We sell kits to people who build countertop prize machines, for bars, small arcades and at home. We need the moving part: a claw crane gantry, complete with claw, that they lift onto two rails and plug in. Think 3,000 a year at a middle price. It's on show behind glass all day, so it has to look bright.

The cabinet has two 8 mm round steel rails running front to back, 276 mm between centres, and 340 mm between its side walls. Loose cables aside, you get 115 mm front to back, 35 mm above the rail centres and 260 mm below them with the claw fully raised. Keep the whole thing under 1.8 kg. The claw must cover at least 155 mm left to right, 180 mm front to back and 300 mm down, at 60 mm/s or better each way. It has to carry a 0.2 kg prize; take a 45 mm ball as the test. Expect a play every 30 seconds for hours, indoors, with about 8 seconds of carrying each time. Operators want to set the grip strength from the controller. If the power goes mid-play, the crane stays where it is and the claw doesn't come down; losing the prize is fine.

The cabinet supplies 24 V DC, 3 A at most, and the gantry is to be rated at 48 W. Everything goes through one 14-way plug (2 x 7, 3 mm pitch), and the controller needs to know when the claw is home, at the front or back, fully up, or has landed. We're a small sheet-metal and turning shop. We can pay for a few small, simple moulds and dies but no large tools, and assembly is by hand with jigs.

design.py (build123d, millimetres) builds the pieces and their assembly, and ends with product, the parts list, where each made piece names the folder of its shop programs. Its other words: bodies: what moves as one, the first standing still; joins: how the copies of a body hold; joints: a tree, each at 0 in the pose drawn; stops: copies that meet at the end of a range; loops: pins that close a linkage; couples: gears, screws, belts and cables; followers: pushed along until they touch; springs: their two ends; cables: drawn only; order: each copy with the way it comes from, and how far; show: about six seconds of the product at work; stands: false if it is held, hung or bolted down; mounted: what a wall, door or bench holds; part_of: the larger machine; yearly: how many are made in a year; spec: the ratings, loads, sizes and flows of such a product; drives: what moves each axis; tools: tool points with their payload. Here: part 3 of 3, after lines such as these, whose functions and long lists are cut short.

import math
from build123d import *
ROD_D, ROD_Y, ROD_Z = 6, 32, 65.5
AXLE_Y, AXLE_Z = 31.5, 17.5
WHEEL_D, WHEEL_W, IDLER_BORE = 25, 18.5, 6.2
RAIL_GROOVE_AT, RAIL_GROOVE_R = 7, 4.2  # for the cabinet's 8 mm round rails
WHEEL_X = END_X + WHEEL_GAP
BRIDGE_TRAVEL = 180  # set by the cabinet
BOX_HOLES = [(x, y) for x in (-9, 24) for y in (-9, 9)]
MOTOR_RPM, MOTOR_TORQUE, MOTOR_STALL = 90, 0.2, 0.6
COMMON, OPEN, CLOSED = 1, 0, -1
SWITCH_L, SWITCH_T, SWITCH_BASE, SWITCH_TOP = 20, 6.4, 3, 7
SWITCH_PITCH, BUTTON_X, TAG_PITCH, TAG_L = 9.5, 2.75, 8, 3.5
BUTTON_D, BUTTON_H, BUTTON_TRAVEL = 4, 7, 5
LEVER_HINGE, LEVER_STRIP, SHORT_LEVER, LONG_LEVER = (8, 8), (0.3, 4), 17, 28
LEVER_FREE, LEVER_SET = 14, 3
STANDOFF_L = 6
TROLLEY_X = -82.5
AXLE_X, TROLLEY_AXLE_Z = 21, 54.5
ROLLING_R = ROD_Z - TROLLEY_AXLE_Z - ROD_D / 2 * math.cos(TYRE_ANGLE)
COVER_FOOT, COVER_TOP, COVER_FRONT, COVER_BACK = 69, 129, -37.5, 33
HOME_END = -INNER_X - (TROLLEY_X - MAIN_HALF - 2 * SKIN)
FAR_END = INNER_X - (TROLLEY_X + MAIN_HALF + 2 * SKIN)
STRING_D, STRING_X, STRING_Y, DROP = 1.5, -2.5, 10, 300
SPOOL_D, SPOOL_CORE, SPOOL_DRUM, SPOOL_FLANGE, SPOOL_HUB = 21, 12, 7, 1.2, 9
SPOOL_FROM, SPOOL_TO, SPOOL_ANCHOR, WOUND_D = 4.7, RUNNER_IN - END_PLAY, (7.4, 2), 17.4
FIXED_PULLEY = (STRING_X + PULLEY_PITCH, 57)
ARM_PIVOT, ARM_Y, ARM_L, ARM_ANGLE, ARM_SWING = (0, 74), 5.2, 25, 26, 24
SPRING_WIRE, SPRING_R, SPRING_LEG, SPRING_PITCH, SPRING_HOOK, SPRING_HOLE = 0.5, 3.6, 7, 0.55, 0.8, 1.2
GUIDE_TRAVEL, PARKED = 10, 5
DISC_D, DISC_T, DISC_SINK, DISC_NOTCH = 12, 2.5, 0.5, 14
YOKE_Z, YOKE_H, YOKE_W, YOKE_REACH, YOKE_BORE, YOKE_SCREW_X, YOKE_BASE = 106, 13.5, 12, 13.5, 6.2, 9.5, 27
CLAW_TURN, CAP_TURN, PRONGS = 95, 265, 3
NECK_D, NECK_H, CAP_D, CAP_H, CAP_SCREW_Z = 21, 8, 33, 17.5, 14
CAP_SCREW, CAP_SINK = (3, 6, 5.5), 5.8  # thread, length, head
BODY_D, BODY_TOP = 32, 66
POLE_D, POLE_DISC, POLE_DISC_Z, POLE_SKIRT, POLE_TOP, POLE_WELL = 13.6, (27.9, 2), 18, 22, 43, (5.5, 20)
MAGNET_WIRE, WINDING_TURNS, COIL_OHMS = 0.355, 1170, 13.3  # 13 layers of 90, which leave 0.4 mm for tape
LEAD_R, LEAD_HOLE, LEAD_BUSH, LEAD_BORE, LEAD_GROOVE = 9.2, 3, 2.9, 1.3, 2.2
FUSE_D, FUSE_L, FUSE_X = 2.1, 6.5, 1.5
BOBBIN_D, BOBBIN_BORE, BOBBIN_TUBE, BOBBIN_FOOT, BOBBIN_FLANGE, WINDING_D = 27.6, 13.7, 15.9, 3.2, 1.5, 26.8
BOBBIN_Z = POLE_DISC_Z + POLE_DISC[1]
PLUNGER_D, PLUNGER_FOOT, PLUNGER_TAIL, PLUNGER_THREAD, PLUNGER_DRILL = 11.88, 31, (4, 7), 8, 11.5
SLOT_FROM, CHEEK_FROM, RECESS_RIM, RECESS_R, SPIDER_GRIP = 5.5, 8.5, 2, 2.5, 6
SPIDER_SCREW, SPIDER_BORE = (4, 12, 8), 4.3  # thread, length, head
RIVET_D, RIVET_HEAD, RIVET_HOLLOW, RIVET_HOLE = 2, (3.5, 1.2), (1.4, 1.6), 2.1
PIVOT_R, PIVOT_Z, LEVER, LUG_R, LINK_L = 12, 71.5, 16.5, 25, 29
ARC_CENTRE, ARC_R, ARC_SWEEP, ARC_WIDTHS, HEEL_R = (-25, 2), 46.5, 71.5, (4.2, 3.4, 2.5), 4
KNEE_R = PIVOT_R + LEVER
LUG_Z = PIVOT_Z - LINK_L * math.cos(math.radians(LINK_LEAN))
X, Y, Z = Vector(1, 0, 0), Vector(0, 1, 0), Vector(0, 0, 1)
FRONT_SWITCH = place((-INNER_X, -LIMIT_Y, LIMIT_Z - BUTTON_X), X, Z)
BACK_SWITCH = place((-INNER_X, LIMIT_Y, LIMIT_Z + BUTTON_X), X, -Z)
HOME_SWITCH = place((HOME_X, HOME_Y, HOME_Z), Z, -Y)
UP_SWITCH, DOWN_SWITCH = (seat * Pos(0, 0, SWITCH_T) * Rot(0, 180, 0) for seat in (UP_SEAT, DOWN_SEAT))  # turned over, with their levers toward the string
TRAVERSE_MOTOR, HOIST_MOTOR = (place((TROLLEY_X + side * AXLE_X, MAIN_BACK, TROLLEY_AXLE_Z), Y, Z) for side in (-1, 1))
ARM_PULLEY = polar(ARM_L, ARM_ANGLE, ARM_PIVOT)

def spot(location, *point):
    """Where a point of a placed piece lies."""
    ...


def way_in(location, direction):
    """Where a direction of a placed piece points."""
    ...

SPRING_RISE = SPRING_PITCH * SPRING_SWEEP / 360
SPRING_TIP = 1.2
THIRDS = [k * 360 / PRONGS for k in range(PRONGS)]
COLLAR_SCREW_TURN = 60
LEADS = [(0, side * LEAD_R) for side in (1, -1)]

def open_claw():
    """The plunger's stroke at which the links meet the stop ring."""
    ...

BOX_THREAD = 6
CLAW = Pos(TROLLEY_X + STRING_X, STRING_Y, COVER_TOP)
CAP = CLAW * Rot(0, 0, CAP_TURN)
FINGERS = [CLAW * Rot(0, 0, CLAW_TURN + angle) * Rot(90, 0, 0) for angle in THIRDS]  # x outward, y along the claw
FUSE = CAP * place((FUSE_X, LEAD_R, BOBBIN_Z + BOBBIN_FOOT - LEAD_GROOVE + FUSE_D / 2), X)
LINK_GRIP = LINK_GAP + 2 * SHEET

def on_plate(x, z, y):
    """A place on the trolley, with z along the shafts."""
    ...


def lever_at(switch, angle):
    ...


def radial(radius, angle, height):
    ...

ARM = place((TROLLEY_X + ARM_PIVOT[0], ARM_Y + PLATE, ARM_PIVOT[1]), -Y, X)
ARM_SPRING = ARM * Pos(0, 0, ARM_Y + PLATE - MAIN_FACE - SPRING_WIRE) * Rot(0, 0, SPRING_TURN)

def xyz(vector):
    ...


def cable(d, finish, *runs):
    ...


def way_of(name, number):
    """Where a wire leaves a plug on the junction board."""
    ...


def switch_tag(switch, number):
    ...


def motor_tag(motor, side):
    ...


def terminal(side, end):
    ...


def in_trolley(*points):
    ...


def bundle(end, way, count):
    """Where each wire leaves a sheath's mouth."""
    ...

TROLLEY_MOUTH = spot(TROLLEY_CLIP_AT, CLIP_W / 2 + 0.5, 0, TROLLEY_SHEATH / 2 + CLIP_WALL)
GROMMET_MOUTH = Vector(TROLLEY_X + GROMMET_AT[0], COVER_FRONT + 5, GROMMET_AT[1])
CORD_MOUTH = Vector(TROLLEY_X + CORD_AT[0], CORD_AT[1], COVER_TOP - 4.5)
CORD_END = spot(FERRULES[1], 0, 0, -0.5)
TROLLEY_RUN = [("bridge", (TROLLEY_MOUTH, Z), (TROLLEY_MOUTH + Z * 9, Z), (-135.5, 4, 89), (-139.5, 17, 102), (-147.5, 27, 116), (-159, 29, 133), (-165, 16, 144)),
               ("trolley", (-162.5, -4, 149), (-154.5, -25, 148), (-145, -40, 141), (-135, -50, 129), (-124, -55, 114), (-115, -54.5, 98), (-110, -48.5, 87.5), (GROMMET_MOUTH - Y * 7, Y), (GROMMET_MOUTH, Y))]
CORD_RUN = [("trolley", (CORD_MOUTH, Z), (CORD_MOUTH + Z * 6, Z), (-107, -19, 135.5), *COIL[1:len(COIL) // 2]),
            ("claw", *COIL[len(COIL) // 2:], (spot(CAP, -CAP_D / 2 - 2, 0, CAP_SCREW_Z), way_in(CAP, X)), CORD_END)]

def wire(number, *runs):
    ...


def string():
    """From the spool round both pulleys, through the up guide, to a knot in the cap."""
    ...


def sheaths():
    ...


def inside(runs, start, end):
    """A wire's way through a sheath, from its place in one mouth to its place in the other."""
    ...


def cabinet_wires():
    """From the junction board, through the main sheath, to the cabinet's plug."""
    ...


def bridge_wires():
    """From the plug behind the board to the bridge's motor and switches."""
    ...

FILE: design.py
def trolley_wires():
    """From the junction board, through the trolley's sheath, to both motors, the coil's terminals and both switches.
    A service loop behind the grommet lets the motor cover be drawn off and laid aside."""
    loop = lambda r: [(-16, -28, 88 - r / 2), (-2, -29, 93 - r), (12, -29, 93 - r), (12 + r, -29, 93), (12, -29, 93 + r)]
    over = lambda x, z: [(x, -6, z), (x, 5, z)]
    routes = [(7, [(-18, -29, 102), (-29, -28, 114), (-29, -22, 123), (-29, -15, 123.5)], motor_tag(TRAVERSE_MOTOR, -1)),
              (11.5, [(-4, -29, 108), (-11, -27, 117), (-13, -21, 123), (-13, -15, 123.5)], motor_tag(TRAVERSE_MOTOR, 1)),
              (14.5, [(5, -29, 114), (9, -22, 123), (12, -15, 123.5)], motor_tag(HOIST_MOTOR, -1)),
              (15.5, [(8, -29, 116), (18, -24, 123), (28, -15, 123.5)], motor_tag(HOIST_MOTOR, 1)),
              (12.5, [(1, -29, 112), (4, -21, 124), *over(13.5, 124), (11.5, 9, 120.5), (12.5, 5.8, 117.5)], terminal(1, -1)),
              (13.5, [(3, -29, 113), (6, -21, 125.5), *over(15, 125.5), (11, 12, 120), (9.5, 11, 111), (12.5, 5.8, 108.5)], terminal(-1, -1)),
              (9.5, [(-10, -29, 106), (-15, -27, 119), (-16, -20, 125.5), *over(-15, 125.5), (-15, 15, 117), (-16, 15, 103), (-16.5, 10.5, 97.5)], switch_tag(DOWN_SWITCH, CLOSED)),
              (10.5, [(-7, -29, 107), (-13, -28, 119), (-14.5, -20, 125.5), *over(-13.5, 124), (-17, 18, 117), (-28, 17, 103), (-32.5, 10.5, 97.5)], switch_tag(DOWN_SWITCH, COMMON)),
              (8.5, [(-13, -29, 105), (-17, -27, 118), (-18, -18, 124), *over(-24, 124), (-26, 10, 121.5)], switch_tag(UP_SWITCH, OPEN)),
              (6, [(-20, -30, 100), (-31.5, -29, 114), (-32, -21, 125), *over(-30, 125), (-33, 10, 122)], switch_tag(UP_SWITCH, COMMON))]
    wires = []
    for n, (start, mouth, (radius, route, end)) in enumerate(zip(bundle(TROLLEY_MOUTH, Z, 10), bundle(GROMMET_MOUTH, Y, 10), routes), 1):
        pin = way_of("J2", n)
        wires.append(wire(n, ("bridge", (pin, -X), (pin - X * 2, -X), (pin.X - 7, pin.Y, pin.Z + 5), (pin.X - 6, (pin.Y + start.Y) / 2, 53), (start.X - 5, start.Y, 60.3)),
                          *inside(TROLLEY_RUN, start, mouth), ("trolley", *in_trolley(*loop(radius), *route), end)))
    return wires


def coil_wires():
    """The coiled cord's two cores, from the terminal block into the pole's skirt. There they are soldered to the winding's start
    and to the thermal fuse, whose other lead takes the winding's finish."""
    groove, top = BOBBIN_Z + BOBBIN_FOOT - LEAD_GROOVE + FUSE_D / 2, BOBBIN_Z + BOBBIN_FOOT
    routes = [[(35, 5.8, 117.5), (35, 8, 122.5), (30, 4, 124), (26, -6, 124.5), (0, -14, 126.5), (-14, -18, 122)],
              [(35, 5.8, 108.5), (36.5, 9, 114), (35, 9, 124), (30, 3, 126), (26, -7.5, 126), (0, -15.5, 126.5), (-14, -20, 121)]]
    ends = [[spot(CAP, 0.3, LEAD_R, groove - 0.4), spot(FUSE, 0, 0, 0)], [spot(CAP, 0, -LEAD_R, top)]]
    wires = [wire(n, ("trolley", (terminal(side, 1), X), *in_trolley(*route)), *inside(CORD_RUN, CORD_MOUTH - X * 0.6 * side, CORD_END + way_in(CAP, Y) * 0.6 * side),
                  ("claw", spot(CAP, -2, side * 4, CAP_SCREW_Z - 1), (spot(CAP, *lead, POLE_DISC_Z), Z), (spot(CAP, *lead, BOBBIN_Z), Z), *end))
             for n, (side, lead, route, end) in enumerate(zip((1, -1), LEADS, routes, ends), 1)]
    return [*wires, cable(MAGNET_WIRE, "copper", ("claw", (spot(FUSE, 0, 0, FUSE_L), way_in(CAP, X)), (spot(CAP, FUSE_X + FUSE_L + 1.2, LEAD_R, top), Z)))]


# ---------------------------------------------------------------- Product

def copies(name, *numbers):
    return [f"{name}-{n}" for n in numbers]


def made(material, finish, *names, **words):
    return {name: {"folder": name.lower().replace(" ", "_"), "material": material, "finish": finish, **words} for name in names}


def bought(sold_as, *names, **words):
    return {name: {"bought": sold_as, **words} for name in names}


def countersunk(d, length, head, pitch):
    return {"bought": f"ISO7046 M{d}x{length} countersunk screw, cross recess", "finish": "nickel", "material": "steel",
            "threads": [{"male": True, "d": d, "pitch": pitch, "from": [0, 0, (d - head) / 2], "to": [0, 0, -length]}]}


def put(way, travel, *names):
    return {"put": list(names), "from": xyz(way), "travel": travel}


def first(name):
    return {"put": [name]}


def group(name, *steps):
    return {"group": name, "steps": list(steps)}


def wound(*names, how="wound"):
    return {"put": list(names), "in_place": how}


def hinge(name, on, at, axis, **words):
    return {"name": name, "type": "hinge", "on": on, "moves": name, "at": xyz(at), "axis": xyz(axis), **words}


def slide(name, on, moves, at, axis, span, **words):
    return {"name": name, "type": "slide", "on": on, "moves": moves, "at": xyz(at), "axis": xyz(axis), "range": list(span), **words}


def button(name, switch):
    return slide(name, "bridge", name, spot(switch, BUTTON_X, SWITCH_TOP, SWITCH_T / 2), way_in(switch, -Y), (0, BUTTON_TRAVEL), holds_by="load")


def lever(name, on, switch, angle):
    return hinge(name, on, lever_at(switch, angle).position, way_in(switch, Z), range=[angle - LEVER_FREE, angle])


def travel_drive(joint, number, radius, largest):
    """A worm gearmotor that pulls at a mean radius, and is weakest at the largest."""
    return {"joint": joint, "by": [f"Gearmotor-{number}", f"Gearmotor output-{number}"], "rated": round(1000 * MOTOR_TORQUE / largest), "peak": round(1000 * MOTOR_STALL / largest),
            "speed": round(MOTOR_RPM * math.pi * radius / 30)}


STROKE = round(open_claw(), 2)
RAIL_ROOT = WHEEL_D / 2 + 0.2 - RAIL_GROOVE_R
HOIST_R, FULL_SPOOL_R = (SPOOL_CORE + WOUND_D) / 4, (WOUND_D + STRING_D) / 2
STRING_PULL = round(1000 * MOTOR_TORQUE / FULL_SPOOL_R)
SHOW_RUN = 100
FINGER_NUMBERS = range(1, PRONGS + 1)
GEARMOTOR = "DC worm gear motor 370, 24 V 5 W, 90 rpm, 0.2 N m, self-locking, hollow 6 mm D output in an 8 mm pilot recess"
MICROSWITCH = "subminiature changeover microswitch 30 V 1 A"
SHORT_LEVER_SWITCH, LONG_LEVER_SWITCH = f"{MICROSWITCH}, 0.3 N, {SHORT_LEVER} mm hinge lever", f"{MICROSWITCH}, 0.2 N, {LONG_LEVER} mm hinge lever"

# Every screw goes in with medium thread lock. Motors and switches are soldered to their looms on the bench. The cord is soldered in the pole's open skirt
# and the string is knotted in the cap before the cap goes on; both are made fast in the trolley before its covers close. These steps aren't listed
ORDER = [
    group("bridge motor", first("Motor housing-1"), {"put": copies("Clinch nut", 1, 2), "path": [[3, 0, 0], [0, 0, 35]]}, put(Z, 40, "Gearmotor-1", "Gearmotor output-1")),
    group("home switch", first("Switch bracket-1"), put(Z, 10, "Microswitch-1", "Microswitch lever-1"), put(Z, 12, *copies("Microswitch screw", 1, 2))),
    group("board", first("Junction board-1"), put(-X, 10, "Cabinet header-1", "Cabinet header plug-1"), put(-X, 10, "Trolley header-1", "Trolley header plug-1"), put(X, 10, "Bridge header-1", "Bridge header plug-1")),
    group("idle end", first("Idle plate-1"), put(X, 25, "Stub axle-2"), put(-X, 10, "Shaft bush-2")),
    group("spool", first("Spool-1"), wound("Wound string-1")),
    group("arm", first("Slack arm-1"), put(Y, 6, "Arm stud-1"), put(Y, 10, "Pulley-2"), put(-Z, 10, "Pulley clip-2")),
    group("guide", first("Guide bracket-1"), put(-Z, 40, "Up guide-1"), put(Z, 15, "Guide spring-1"), put(Z, 6, "Guide disc-1")),
    *[group(f"drive wheel {n}", first(f"Trolley drive wheel-{n}"), wound(*copies("Tyre", 2 * n - 1, 2 * n))) for n in (1, 2)],
    group("motor cover", first("Motor cover-1"), put(-Y, 6, "Sheath grommet-1"), put(Z, 6, "Cord grommet-1"), put(-Z, 6, "Cord ferrule-1"), wound("Sheath tie-1", how="tied")),
    group("coil", first("Bobbin-1"), put(way_in(CAP, X), 12, "Thermal fuse-1"), wound("Coil winding-1")),
    group("plunger", first("Plunger-1"), put(Z, 8, "Bumper-1"), put(Z, 5, "Spider washer-1"), put(Z, 10, "Spider-1"), put(Z, 15, "Spider screw-1")),
    *[group(f"prong {n}", first(f"Prong-{n}"), put(way_in(at, Z), 6, *copies("Pivot spacer", 3 * n - 1, 3 * n))) for n, at in enumerate(FINGERS, 1)],
    group("claw", first("Coil housing-1"), put(Z, 25, "Sleeve-1"), put(Z, 42, "Collar ring-1"), put(Z, 36, "Link collar-1"), put(Z, 25, "Stop ring-1"),
          *[put(way_in(radial(0, CLAW_TURN + angle, 0), Z), 10, f"Set screw-{n}") for n, angle in enumerate((180, 180, COLLAR_SCREW_TURN), 1)], put(Z, 48, "@plunger"),
          *[step for n, at in enumerate(FINGERS, 1) for step in (
              put(way_in(at, X), 30, f"@prong {n}"), put(way_in(at, Z), 25, f"Spider rivet-{n}"), put(way_in(at, Z), 25, f"Pivot spacer-{3 * n - 2}"),
              put(way_in(at, Z), 30, f"Link-{2 * n - 1}"), put(way_in(at, -Z), 30, f"Link-{2 * n}"),
              put(way_in(at, Z), 30, *copies("Link rivet", 2 * n - 1, 2 * n)))],
          put(-Z, 55, "@coil"), put(-Z, 32, "Plunger spring-1"), put(-Z, 35, "Pole piece-1"), put(-Z, 10, "Cord relief-1"), put(-Z, 10, "Cord ferrule-2"), put(-Z, 12, "Cap-1"),
          *[put(way_in(radial(0, CAP_TURN + angle, 0), Z), 8, f"Cap screw-{n}") for n, angle in enumerate(THIRDS, 1)]),
    group("trolley", first("Main plate-1"), put(-Y, 4, *copies("Clinch nut", 7, 8)), put(X, 4, *copies("Clinch nut", 9, 10)), put(-X, 4, *copies("Clinch nut", 11, 12)),
          put(Y, 6, "Pulley stud-1", "Pivot stud-1", *copies("Stop pin", 1, 2), "Guard pin-1"), put(Y, 6, *copies("Bronze bush", 1, 2)),
          put(-Y, 30, "Gearmotor-2", "Gearmotor output-2"), put(-Y, 30, "Gearmotor-3", "Gearmotor output-3"),
          put(Y, 65, "Traverse shaft-1", "Hoist shaft-1"), put(Y, 45, *copies("Motor screw", *range(5, 13))), put(-Z, 20, *copies("Shaft clip", 1, 2, 3, 4)),
          put(Y, 40, "Arm spring-1"), put(Y, 40, "@arm"), put(Z, 60, "Arm clip-1"), put(Y, 40, "Pulley-1"), put(Z, 75, "Pulley clip-1"), put(Y, 40, "@spool"),
          put(Y, 40, "Up switch-1", "Up switch lever-1"), put(Y, 40, "Microswitch-2", "Microswitch lever-2"), put(Y, 40, *copies("Microswitch screw", 3, 4, 5, 6)),
          put(Y, 40, "@guide"), put(Y, 40, *copies("Guide bracket screw", 1, 2)), put(Y, 40, "Terminal block-1"), put(Y, 40, "Terminal screw-1"), put(Y, 40, "Rod keeper-1"), put(Y, 40, *copies("Keeper screw", 1, 2)),
          put(-Y, 15, "@drive wheel 1"), put(Y, 15, "@drive wheel 2"), put(-Y, 15, "Trolley wheel-1"), put(Y, 15, "Trolley wheel-2"), put(Z, 12, *copies("Idler clip", 1, 2)),
          put(Z, 20, "@claw"), put(-Y, 45, "@motor cover"), put(Y, 55, "Hoist cover-1"), put(-X, 8, *copies("Cover screw", 1, 2)), put(X, 8, *copies("Cover screw", 3, 4))),
    first("Drive plate-1"), put(-X, 6, "Stub axle-1", *copies("Clinch nut", 3, 4)), put(X, 40, "Shaft bush-1", *copies("Standoff", 1, 2), *copies("Clinch nut", 5, 6)),
    *[{"put": [f"Limit switch-{n}", f"Limit button-{n}"], "path": [[0, way * 8, 0], [40, 0, 0]]} for n, way in ((1, 1), (2, -1))],
    put(X, 40, *copies("Limit switch screw", 1, 2, 3, 4)), put(X, 40, "@home switch"), put(X, 40, *copies("Bracket screw", 1, 2)),
    put(X, 40, "@bridge motor"), put(-X, 30, *copies("Housing screw", 1, 2)), put(-X, 30, "@board"), put(-X, 25, *copies("Board screw", 1, 2)),
    put(-X, 30, "Main sheath clip-1", "Trolley sheath clip-1"), put(-X, 30, *copies("Sheath clip screw", 1, 2)),
    put(X, 65, "Through shaft-1"), put(X, 40, *copies("Guide rod", 1, 2)), put(-X, 30, *copies("Rod screw", 1, 2)),
    put(X, 280, "@trolley"), put(X, 32, "@idle end"), put(X, 32, *copies("Rod screw", 3, 4)), put(X, 10, *copies("Motor screw", 1, 2, 3, 4)),
    put(-X, 25, "Bridge drive wheel-1", "Bridge idler wheel-1"), put(X, 25, "Bridge drive wheel-2", "Bridge idler wheel-2"), put(Z, 20, *copies("Wheel clip", 1, 2, 3, 4)), wound(*copies("Belt", 1, 2)),
    put(Z, 20, "Cabinet plug-1"), put(Z, 20, "Stop bracket-1"), put(Z, 20, "Stop bracket-2"), wound("Cable tie-1", how="tied"),
]

product = {
    "name": "Mini claw crane gantry, 257 mm",
    "yearly": 3000,
    "part_of": "claw crane cabinet",
    "stands": False,

    "mounted": ["Stop bracket-1"],
    "pieces": {
        **made("stainless steel 430", "chrome", "Drive plate", "Idle plate", "Motor housing", "Motor cover", "Hoist cover"),
        **made("stainless steel 430", "stainless steel", "Main plate", "Switch bracket", "Guide bracket", "Rod keeper", "Slack arm", "Stop bracket"),
        **made("steel C45", "chrome", "Guide rod", "Through shaft"),
        **made("free-cutting steel 11SMnPb30", "nickel", "Traverse shaft", "Hoist shaft", "Plunger", "Pole piece"),
        **made("free-cutting steel 11SMnPb30", "chrome", "Coil housing"),
        **made("aluminium 6061-T6", "chrome", "Cap", "Collar ring", "Stop ring"),
        **made("cold-heading steel C10C", "nickel", "Stub axle", "Pulley stud", "Pivot stud", "Arm stud", "Stop pin", "Guard pin", set=True),
        **made("brass C260", "brass", "Up guide", set=True),
        **made("brass C360", "brass", "Guide disc", "Sleeve"),
        **made("acetal (POM)", "white plastic", "Shaft bush", set=True),
        **made("acetal (POM)", "white plastic", "Bridge drive wheel", "Bridge idler wheel", "Trolley drive wheel", "Trolley wheel", "Spool", "Pulley"),
        **made("PA6-GF30", "black plastic", "Bobbin"),
        **made("zinc", "chrome", "Spider", "Link collar"),
        **made("steel DC01", "nickel", "Prong", "Link"),
        **made("spring steel", "steel", "Guide spring", "Plunger spring"),
        **made("spring steel", "steel", "Arm spring", flexible=True),
        **made("FR4", "green plastic", "Junction board"),
        "Gearmotor": {"bought": GEARMOTOR, "finish": "zinc steel", "material": "zinc", "grams": 140,
                      "threads": [{"male": False, "d": 3, "pitch": 0.5, "from": [x, y, 0], "to": [x, y, -BOX_THREAD]} for x, y in BOX_HOLES]},
        **bought(GEARMOTOR, "Gearmotor output", finish="steel", material="steel", grams=10),
        **bought(f"{MICROSWITCH}, 0.5 N, sprung overtravel plunger of {BUTTON_TRAVEL} mm travel", "Limit switch", "Limit button", finish="black plastic", material="PBT-GF30"),
        **bought(SHORT_LEVER_SWITCH, "Microswitch", finish="black plastic", material="PBT-GF30"),
        **bought(SHORT_LEVER_SWITCH, "Microswitch lever", finish="stainless steel", material="stainless steel 304"),
        **bought(LONG_LEVER_SWITCH, "Up switch", finish="black plastic", material="PBT-GF30"),
        **bought(LONG_LEVER_SWITCH, "Up switch lever", finish="stainless steel", material="stainless steel 304"),
        **bought("JST PH connector pair, 14 ways, 2 A", "Cabinet header", "Cabinet header plug", finish="white plastic", material="PA6"),
        **bought("JST PH connector pair, 10 ways, 2 A", "Trolley header", "Trolley header plug", finish="white plastic", material="PA6"),
        **bought("JST PH connector pair, 8 ways, 2 A", "Bridge header", "Bridge header plug", finish="white plastic", material="PA6"),
        **bought("crimp plug, 2 x 7 ways, 3 mm pitch, 5 A", "Cabinet plug", finish="black plastic", material="PA6", grams=4),
        **bought("screw terminal block, 2 ways, 3 A", "Terminal block", finish="white plastic", material="PA6", grams=3),
        **bought(f"coil winding of {MAGNET_WIRE} mm enamelled copper wire, class F, {WINDING_TURNS} turns, {COIL_OHMS} ohm, 24 V, 43 W in pulses", "Coil winding", finish="copper", material="copper", grams=68),
        **bought("axial thermal fuse 130 C 2 A", "Thermal fuse", finish="white plastic", material="ceramic", grams=0.2),
        **bought("braided polyester string 1.5 mm", "Wound string", finish="red fabric", material="fabric", grams=1),
        **bought("O-ring drive belt 56 x 2.5", "Belt", finish="black rubber", material="rubber NBR"),
        **bought("O-ring tyre 13 x 1.5", "Tyre", finish="black rubber", material="rubber NBR"),
        **bought("rubber grommet 6 x 9.5", "Sheath grommet", finish="black rubber", material="rubber"),
        **bought("rubber grommet 3.5 x 5", "Cord grommet", finish="black rubber", material="rubber"),
        **bought("rubber grommet 3.5 x 5, for a 6 mm wall", "Cord relief", finish="black rubber", material="rubber"),
        **bought("aluminium crimp ferrule 3.5 x 6.5", "Cord ferrule", finish="aluminium", material="aluminium 1050-H14"),
        **bought("brass spacer 2.1 x 3 x 3.4", "Pivot spacer", finish="brass", material="brass C360"),
        **bought("rubber buffer ring 11.5 x 14 x 5", "Bumper", finish="black rubber", material="rubber NBR"),
        **bought("nylon P-clip 7.5", "Main sheath clip", finish="white plastic", material="PA6"),
        **bought("nylon P-clip 6", "Trolley sheath clip", finish="white plastic", material="PA6"),
        **bought("nylon cable tie", "Cable tie", "Sheath tie", finish="white plastic", material="PA6", flexible=True),
        **bought("flanged bronze bush ISO 3547, 6 x 8 x 4", "Bronze bush", finish="bronze", material="phosphor bronze"),
        **bought("plain washer 4.3 x 15 x 0.8", "Spider washer", finish="zinc steel", material="steel"),
        "Spider screw": countersunk(*SPIDER_SCREW, pitch=0.7),
        "Cap screw": countersunk(*CAP_SCREW, pitch=0.5),
        **bought("ISO7045 M3x4", "Guide bracket screw"),
        **bought("ISO7045 M3x5", "Housing screw", "Bracket screw", "Sheath clip screw", "Cover screw"),
        **bought("ISO7045 M3x6", "Motor screw", "Board screw"),
        **bought("ISO7045 M3x8", "Rod screw"),
        # M2 is tapped in 1.5 mm sheet, the height of its nut: the thread strips at 2200 N, the screw breaks at 870 N
        **bought("ISO7045 M2x4", "Keeper screw"),
        **bought("ISO7045 M2x8", "Microswitch screw", "Limit switch screw", "Terminal screw"),
        **bought("ISO4026 M3x3", "Set screw", finish="blackened steel"),
        **bought("DIN6799 4", "Wheel clip", "Shaft clip", "Idler clip", finish="zinc steel"),
        **bought("DIN6799 3.2", "Pulley clip", "Arm clip"),
        **bought("CLINCH M3", "Clinch nut"),
        **bought(f"STANDOFF M3x{STANDOFF_L}", "Standoff"),
        **bought(f"RIVET {RIVET_D}x{LINK_GRIP:g}", "Link rivet"),
        **bought(f"RIVET {RIVET_D}x{SPIDER_GRIP:g}", "Spider rivet"),
    },
    "bodies": {
        "cabinet": ["Stop bracket-1", "Stop bracket-2", "Cable tie-1", "Cabinet plug-1"],
        "bridge": ["Drive plate-1", "Idle plate-1", "Motor housing-1", "Gearmotor-1", "Switch bracket-1", "Microswitch-1", "Junction board-1", "Main sheath clip-1", "Trolley sheath clip-1",
                   *[f"{name} {part}-1" for name in ("Cabinet", "Trolley", "Bridge") for part in ("header", "header plug")], *copies("Wheel clip", 3, 4), *copies("Clinch nut", *range(1, 7)),
                   *[c for name in ("Housing screw", "Guide rod", "Shaft bush", "Stub axle", "Belt", "Limit switch", "Microswitch screw", "Bracket screw", "Standoff", "Board screw", "Sheath clip screw") for c in copies(name, 1, 2)],
                   *[c for name in ("Rod screw", "Motor screw", "Limit switch screw") for c in copies(name, 1, 2, 3, 4)]],
        "bridge shaft": ["Through shaft-1", "Gearmotor output-1", *copies("Bridge drive wheel", 1, 2), *copies("Wheel clip", 1, 2)],
        "drive end wheel": ["Bridge idler wheel-1"],
        "idle end wheel": ["Bridge idler wheel-2"],
        "front button": ["Limit button-1"],
        "back button": ["Limit button-2"],
        "home lever": ["Microswitch lever-1"],
        "trolley": ["Main plate-1", "Motor cover-1", "Hoist cover-1", "Sheath grommet-1", "Cord grommet-1", "Pulley stud-1", "Pivot stud-1", "Pulley clip-1", "Arm clip-1", "Arm spring-1", "Guard pin-1",
                    "Guide bracket-1", "Guide spring-1", "Rod keeper-1", "Terminal block-1", "Terminal screw-1", *copies("Gearmotor", 2, 3), "Microswitch-2", "Up switch-1",
                    *copies("Motor screw", *range(5, 13)), *copies("Microswitch screw", 3, 4, 5, 6), *copies("Cover screw", 1, 2, 3, 4), *copies("Clinch nut", *range(7, 13)), "Sheath tie-1", "Cord ferrule-1",
                    *[c for name in ("Bronze bush", "Stop pin", "Guide bracket screw", "Keeper screw") for c in copies(name, 1, 2)]],
        "traverse shaft": ["Traverse shaft-1", "Gearmotor output-2", *copies("Trolley drive wheel", 1, 2), *copies("Tyre", 1, 2, 3, 4), *copies("Shaft clip", 1, 2)],
        "hoist shaft": ["Hoist shaft-1", "Gearmotor output-3", "Spool-1", "Wound string-1", *copies("Shaft clip", 3, 4), *copies("Idler clip", 1, 2)],
        "front runner": ["Trolley wheel-1"],
        "back runner": ["Trolley wheel-2"],
        "fixed pulley": ["Pulley-1"],
        "slack arm": ["Slack arm-1", "Arm stud-1", "Pulley clip-2"],
        "arm pulley": ["Pulley-2"],
        "up guide": ["Up guide-1", "Guide disc-1"],
        "up lever": ["Up switch lever-1"],
        "down lever": ["Microswitch lever-2"],
        "claw": ["Coil housing-1", "Cap-1", "Link collar-1", "Pole piece-1", "Bobbin-1", "Coil winding-1", "Sleeve-1", "Plunger spring-1", "Thermal fuse-1", "Cord relief-1", "Cord ferrule-2",
                 "Collar ring-1", "Stop ring-1", *copies("Cap screw", 1, 2, 3), *copies("Set screw", 1, 2, 3)],
        "plunger": ["Plunger-1", "Bumper-1", "Spider washer-1", "Spider-1", "Spider screw-1", *copies("Spider rivet", 1, 2, 3), *copies("Pivot spacer", 3, 6, 9)],
        **{f"prong {n}": [f"Prong-{n}"] for n in FINGER_NUMBERS},
        **{f"links {n}": [*copies("Link", 2 * n - 1, 2 * n), *copies("Link rivet", 2 * n - 1, 2 * n), *copies("Pivot spacer", 3 * n - 2, 3 * n - 1)] for n in FINGER_NUMBERS},
    },
    "joins": [
        ["Stop bracket-2", "Stop bracket-1", "rests"], ["Cable tie-1", "Stop bracket-1", "tie"], ["Cable tie-1", "Stop bracket-2", "tie"],
        *[[f"Clinch nut-{n}", sheet, "press"] for n, sheet in enumerate(2 * ["Motor housing-1"] + 4 * ["Drive plate-1"] + 6 * ["Main plate-1"], 1)], *[[f"Standoff-{n}", "Drive plate-1", "press"] for n in (1, 2)],
        ["Shaft bush-1", "Drive plate-1", "stake"], ["Shaft bush-2", "Idle plate-1", "stake"], ["Stub axle-1", "Drive plate-1", "stake"], ["Stub axle-2", "Idle plate-1", "stake"],
        *[[f"{name} header-1", "Junction board-1", "solder"] for name in ("Cabinet", "Trolley", "Bridge")],
        *[[piece, "Main plate-1", "press"] for piece in copies("Bronze bush", 1, 2)],
        *[[piece, "Main plate-1", "stake"] for piece in ("Pulley stud-1", "Pivot stud-1", "Stop pin-1", "Stop pin-2", "Guard pin-1")], ["Arm stud-1", "Slack arm-1", "stake"],
        *[[f"Trolley drive wheel-{n}", "Traverse shaft-1", "press"] for n in (1, 2)], *[[f"Tyre-{n}", f"Trolley drive wheel-{(n + 1) // 2}", "press"] for n in (1, 2, 3, 4)],
        ["Wound string-1", "Spool-1", "tie"], ["Up guide-1", "Guide disc-1", "stake"],
        ["Sheath grommet-1", "Motor cover-1", "snap"], ["Cord grommet-1", "Motor cover-1", "snap"],
        ["Sleeve-1", "Coil housing-1", "press"], ["Coil winding-1", "Bobbin-1", "linked"], ["Bumper-1", "Plunger-1", "press"],
    ],
    "joints": [
        slide("bridge", "cabinet", "bridge", (0, 0, AXLE_Z), Y, (0, BRIDGE_TRAVEL), hosted=True),
        hinge("bridge shaft", "bridge", (0, AXLE_Y, AXLE_Z), X),
        hinge("drive end wheel", "bridge", (-WHEEL_X - WHEEL_W / 2, -AXLE_Y, AXLE_Z), X),
        hinge("idle end wheel", "bridge", (WHEEL_X + WHEEL_W / 2, -AXLE_Y, AXLE_Z), X),
        button("front button", FRONT_SWITCH), button("back button", BACK_SWITCH),
        lever("home lever", "bridge", HOME_SWITCH, LEVER_FREE),
        slide("traverse", "bridge", "trolley", (TROLLEY_X, 0, ROD_Z), X, (HOME_END, FAR_END)),
        hinge("traverse shaft", "trolley", TRAVERSE_MOTOR.position, Y),
        hinge("hoist shaft", "trolley", HOIST_MOTOR.position, Y),
        *[hinge(name, "hoist shaft", (TROLLEY_X + AXLE_X, side * ROD_Y, TROLLEY_AXLE_Z), Y) for name, side in (("front runner", -1), ("back runner", 1))],
        hinge("fixed pulley", "trolley", on_plate(*FIXED_PULLEY, STRING_Y).position, Y),
        hinge("slack arm", "trolley", ARM.position, -Y, range=[0, ARM_SWING], holds_by="load"),
        hinge("arm pulley", "slack arm", on_plate(*ARM_PULLEY, STRING_Y).position, Y),
        slide("up guide", "trolley", "up guide", spot(CLAW, 0, 0, YOKE_Z - COVER_TOP), Z, (0, GUIDE_TRAVEL)),
        lever("up lever", "trolley", UP_SWITCH, LEVER_FREE), lever("down lever", "trolley", DOWN_SWITCH, LEVER_SET),
        slide("hoist", "trolley", "claw", CLAW.position, Z, (0, DROP)),
        slide("grip", "claw", "plunger", spot(CLAW, 0, 0, BODY_TOP), Z, (0, STROKE)),
        *[hinge(f"prong {n}", "plunger", spot(at, PIVOT_R, PIVOT_Z, 0), way_in(at, -Z)) for n, at in enumerate(FINGERS, 1)],
        *[hinge(f"links {n}", "claw", spot(at, LUG_R, LUG_Z, 0), way_in(at, -Z)) for n, at in enumerate(FINGERS, 1)],
    ],
    "loops": [{"between": [f"links {n}", f"prong {n}"], "at": xyz(spot(at, KNEE_R, PIVOT_Z, 0)), "axis": xyz(way_in(at, Z))} for n, at in enumerate(FINGERS, 1)],
    "stops": [
        {"joint": "traverse", "at": HOME_END, "between": ["Hoist cover-1", "Drive plate-1"]}, {"joint": "traverse", "at": FAR_END, "between": ["Hoist cover-1", "Idle plate-1"]},
        {"joint": "slack arm", "at": 0, "between": ["Slack arm-1", "Stop pin-1"]}, {"joint": "slack arm", "at": ARM_SWING, "between": ["Slack arm-1", "Stop pin-2"]},
        {"joint": "up guide", "at": GUIDE_TRAVEL, "between": ["Up guide-1", "Guide bracket-1"]},
        {"joint": "grip", "at": 0, "between": ["Bumper-1", "Sleeve-1"]}, {"joint": "grip", "at": STROKE, "between": ["Link-1", "Stop ring-1"]},
    ],
    "couples": [
        {"follows": "drive end wheel", "drive": "bridge shaft", "between": ["Bridge idler wheel-1", "Bridge drive wheel-1"], "belt": "Belt-1"},
        {"follows": "idle end wheel", "drive": "bridge shaft", "between": ["Bridge idler wheel-2", "Bridge drive wheel-2"], "belt": "Belt-2"},
        {"follows": "traverse shaft", "drive": "traverse", "between": ["Tyre-1", "Guide rod-1"], "friction": True},
        {"follows": "hoist shaft", "drive": "hoist", "ratio": -round(math.degrees(1 / HOIST_R), 3), "cable": True},  # at the mean radius of the wound string
    ],
    "followers": [
        {"joint": "up guide", "between": ["Guide disc-1", "Cap-1"], "toward": 1},
        {"joint": "up lever", "between": ["Up switch lever-1", "Up guide-1"], "toward": -1},
        {"joint": "down lever", "between": ["Microswitch lever-2", "Slack arm-1"], "toward": -1},
        {"joint": "home lever", "between": ["Microswitch lever-1", "Rod keeper-1"], "toward": -1},
    ],
    "springs": [
        {"copy": "Guide spring-1", "from": ["trolley", xyz(spot(CLAW, 0, 0, YOKE_Z + YOKE_H - COVER_TOP))], "to": ["up guide", xyz(spot(CLAW, 0, 0, -DISC_T))]},
        {"copy": "Plunger spring-1", "from": ["claw", xyz(spot(CLAW, 0, 0, POLE_WELL[1]))], "to": ["plunger", xyz(spot(CLAW, 0, 0, PLUNGER_FOOT))]},
        {"copy": "Arm spring-1", "from": ["trolley", xyz(spot(ARM_SPRING, SPRING_R, SPRING_LEG, SPRING_HOOK + SPRING_TIP))],
         "to": ["slack arm", xyz(spot(ARM_SPRING, SPRING_R, -SPRING_LEG, -SPRING_RISE - SPRING_HOOK - SPRING_TIP))]},
    ],
    "drives": [
        {"joint": "bridge shaft", "by": ["Gearmotor-1", "Gearmotor output-1"], "rated": MOTOR_TORQUE, "peak": MOTOR_STALL, "speed": 6 * MOTOR_RPM},
        travel_drive("traverse", 2, ROLLING_R, ROLLING_R),  # the tyres slip first, at about 3.5 N against 1.7 N of wheels, sheath and switch, and so spare the gears at the stops
        travel_drive("hoist", 3, HOIST_R, FULL_SPOOL_R),
        # Rated is the pull of a hot coil at its carrying duty, from shut to 5 mm out. A 0.2 kg ball of 45 mm asks 7.4 N there, with spring and plunger.
        # Peak is the closing pulse. Fully open that gives 12 N cold and 9.5 N hot; the tips drag in under the claw's weight with 8.5 N on a smooth floor,
        # and on a rough one they shut as the lift starts
        {"joint": "grip", "by": ["Coil winding-1", "Plunger-1"], "rated": 8, "peak": 18, "speed": 60},
    ],
    "tools": [{"on": "Spider-1", "at": xyz(spot(CLAW, 0, 0, PIVOT_Z + ARC_R / 2)), "payload_kg": 0.2}],
    # One rail: 24 V DC, 3 A, from the cabinet's supply and controller, over the 14-way plug, the main sheath and J1.
    # Bridge motor: the controller's reversing bridge on J1.1-2, then J3.1-2; 0.2 A at rated load, 0.7 A stalled.
    # Traverse motor: the same on J1.3-4, then J2.1-2 and the trolley sheath. Hoist motor: J1.5-6, then J2.3-4.
    # Claw coil: the controller's pulsed low-side switch on J1.7-8, then J2.5-6, the terminal block, the coiled cord and the thermal fuse.
    # It takes 1.8 A for one second, which lasts into the start of the lift, then 60% duty to carry: 1.05 A cold, 0.87 A hot.
    # At a play every 30 s, carrying for 8 s, that is 4.5 W on average, and the winding settles near 75 C. The controller fuses motors and coil.
    # Each switch's common goes to 0 V on J1.14. Front J1.9 (J3.3-4), home J1.10 (J3.5-6) and back J1.11 (J3.7-8) close when struck;
    # down J1.12 (J2.7-8) closes when the string goes slack; up J1.13 (J2.9-10) opens when the claw is in, or if a wire breaks.
    # The cabinet's mains switch cuts all drives; the worms hold without power.
    "cables": [string(), *sheaths(), *cabinet_wires(), *bridge_wires(), *trolley_wires(), *coil_wires()],
    "order": ORDER,
    "spec": {"grams": 1600, "volts": 24, "watts": 48,
             "loads": [{"on": "Pulley-1", "newtons": 2 * STRING_PULL, "way": xyz(Z)}, {"on": "Pulley-2", "newtons": 2 * STRING_PULL, "way": xyz(-Z)}]},
    "show": [{"move": {"bridge": SHOW_RUN, "bridge shaft": round(math.degrees(SHOW_RUN / RAIL_ROOT)), "traverse": 130}, "seconds": 1.5}, {"move": {"hoist": 160, "grip": STROKE}, "seconds": 1.5}, {"move": {"grip": 0}, "seconds": 0.4},
             {"move": {"hoist": PARKED}, "seconds": 1.5}, {"move": {"bridge": 0, "bridge shaft": 0, "traverse": 0}, "seconds": 1.5}, {"move": {"grip": STROKE}, "seconds": 0.4}],
}
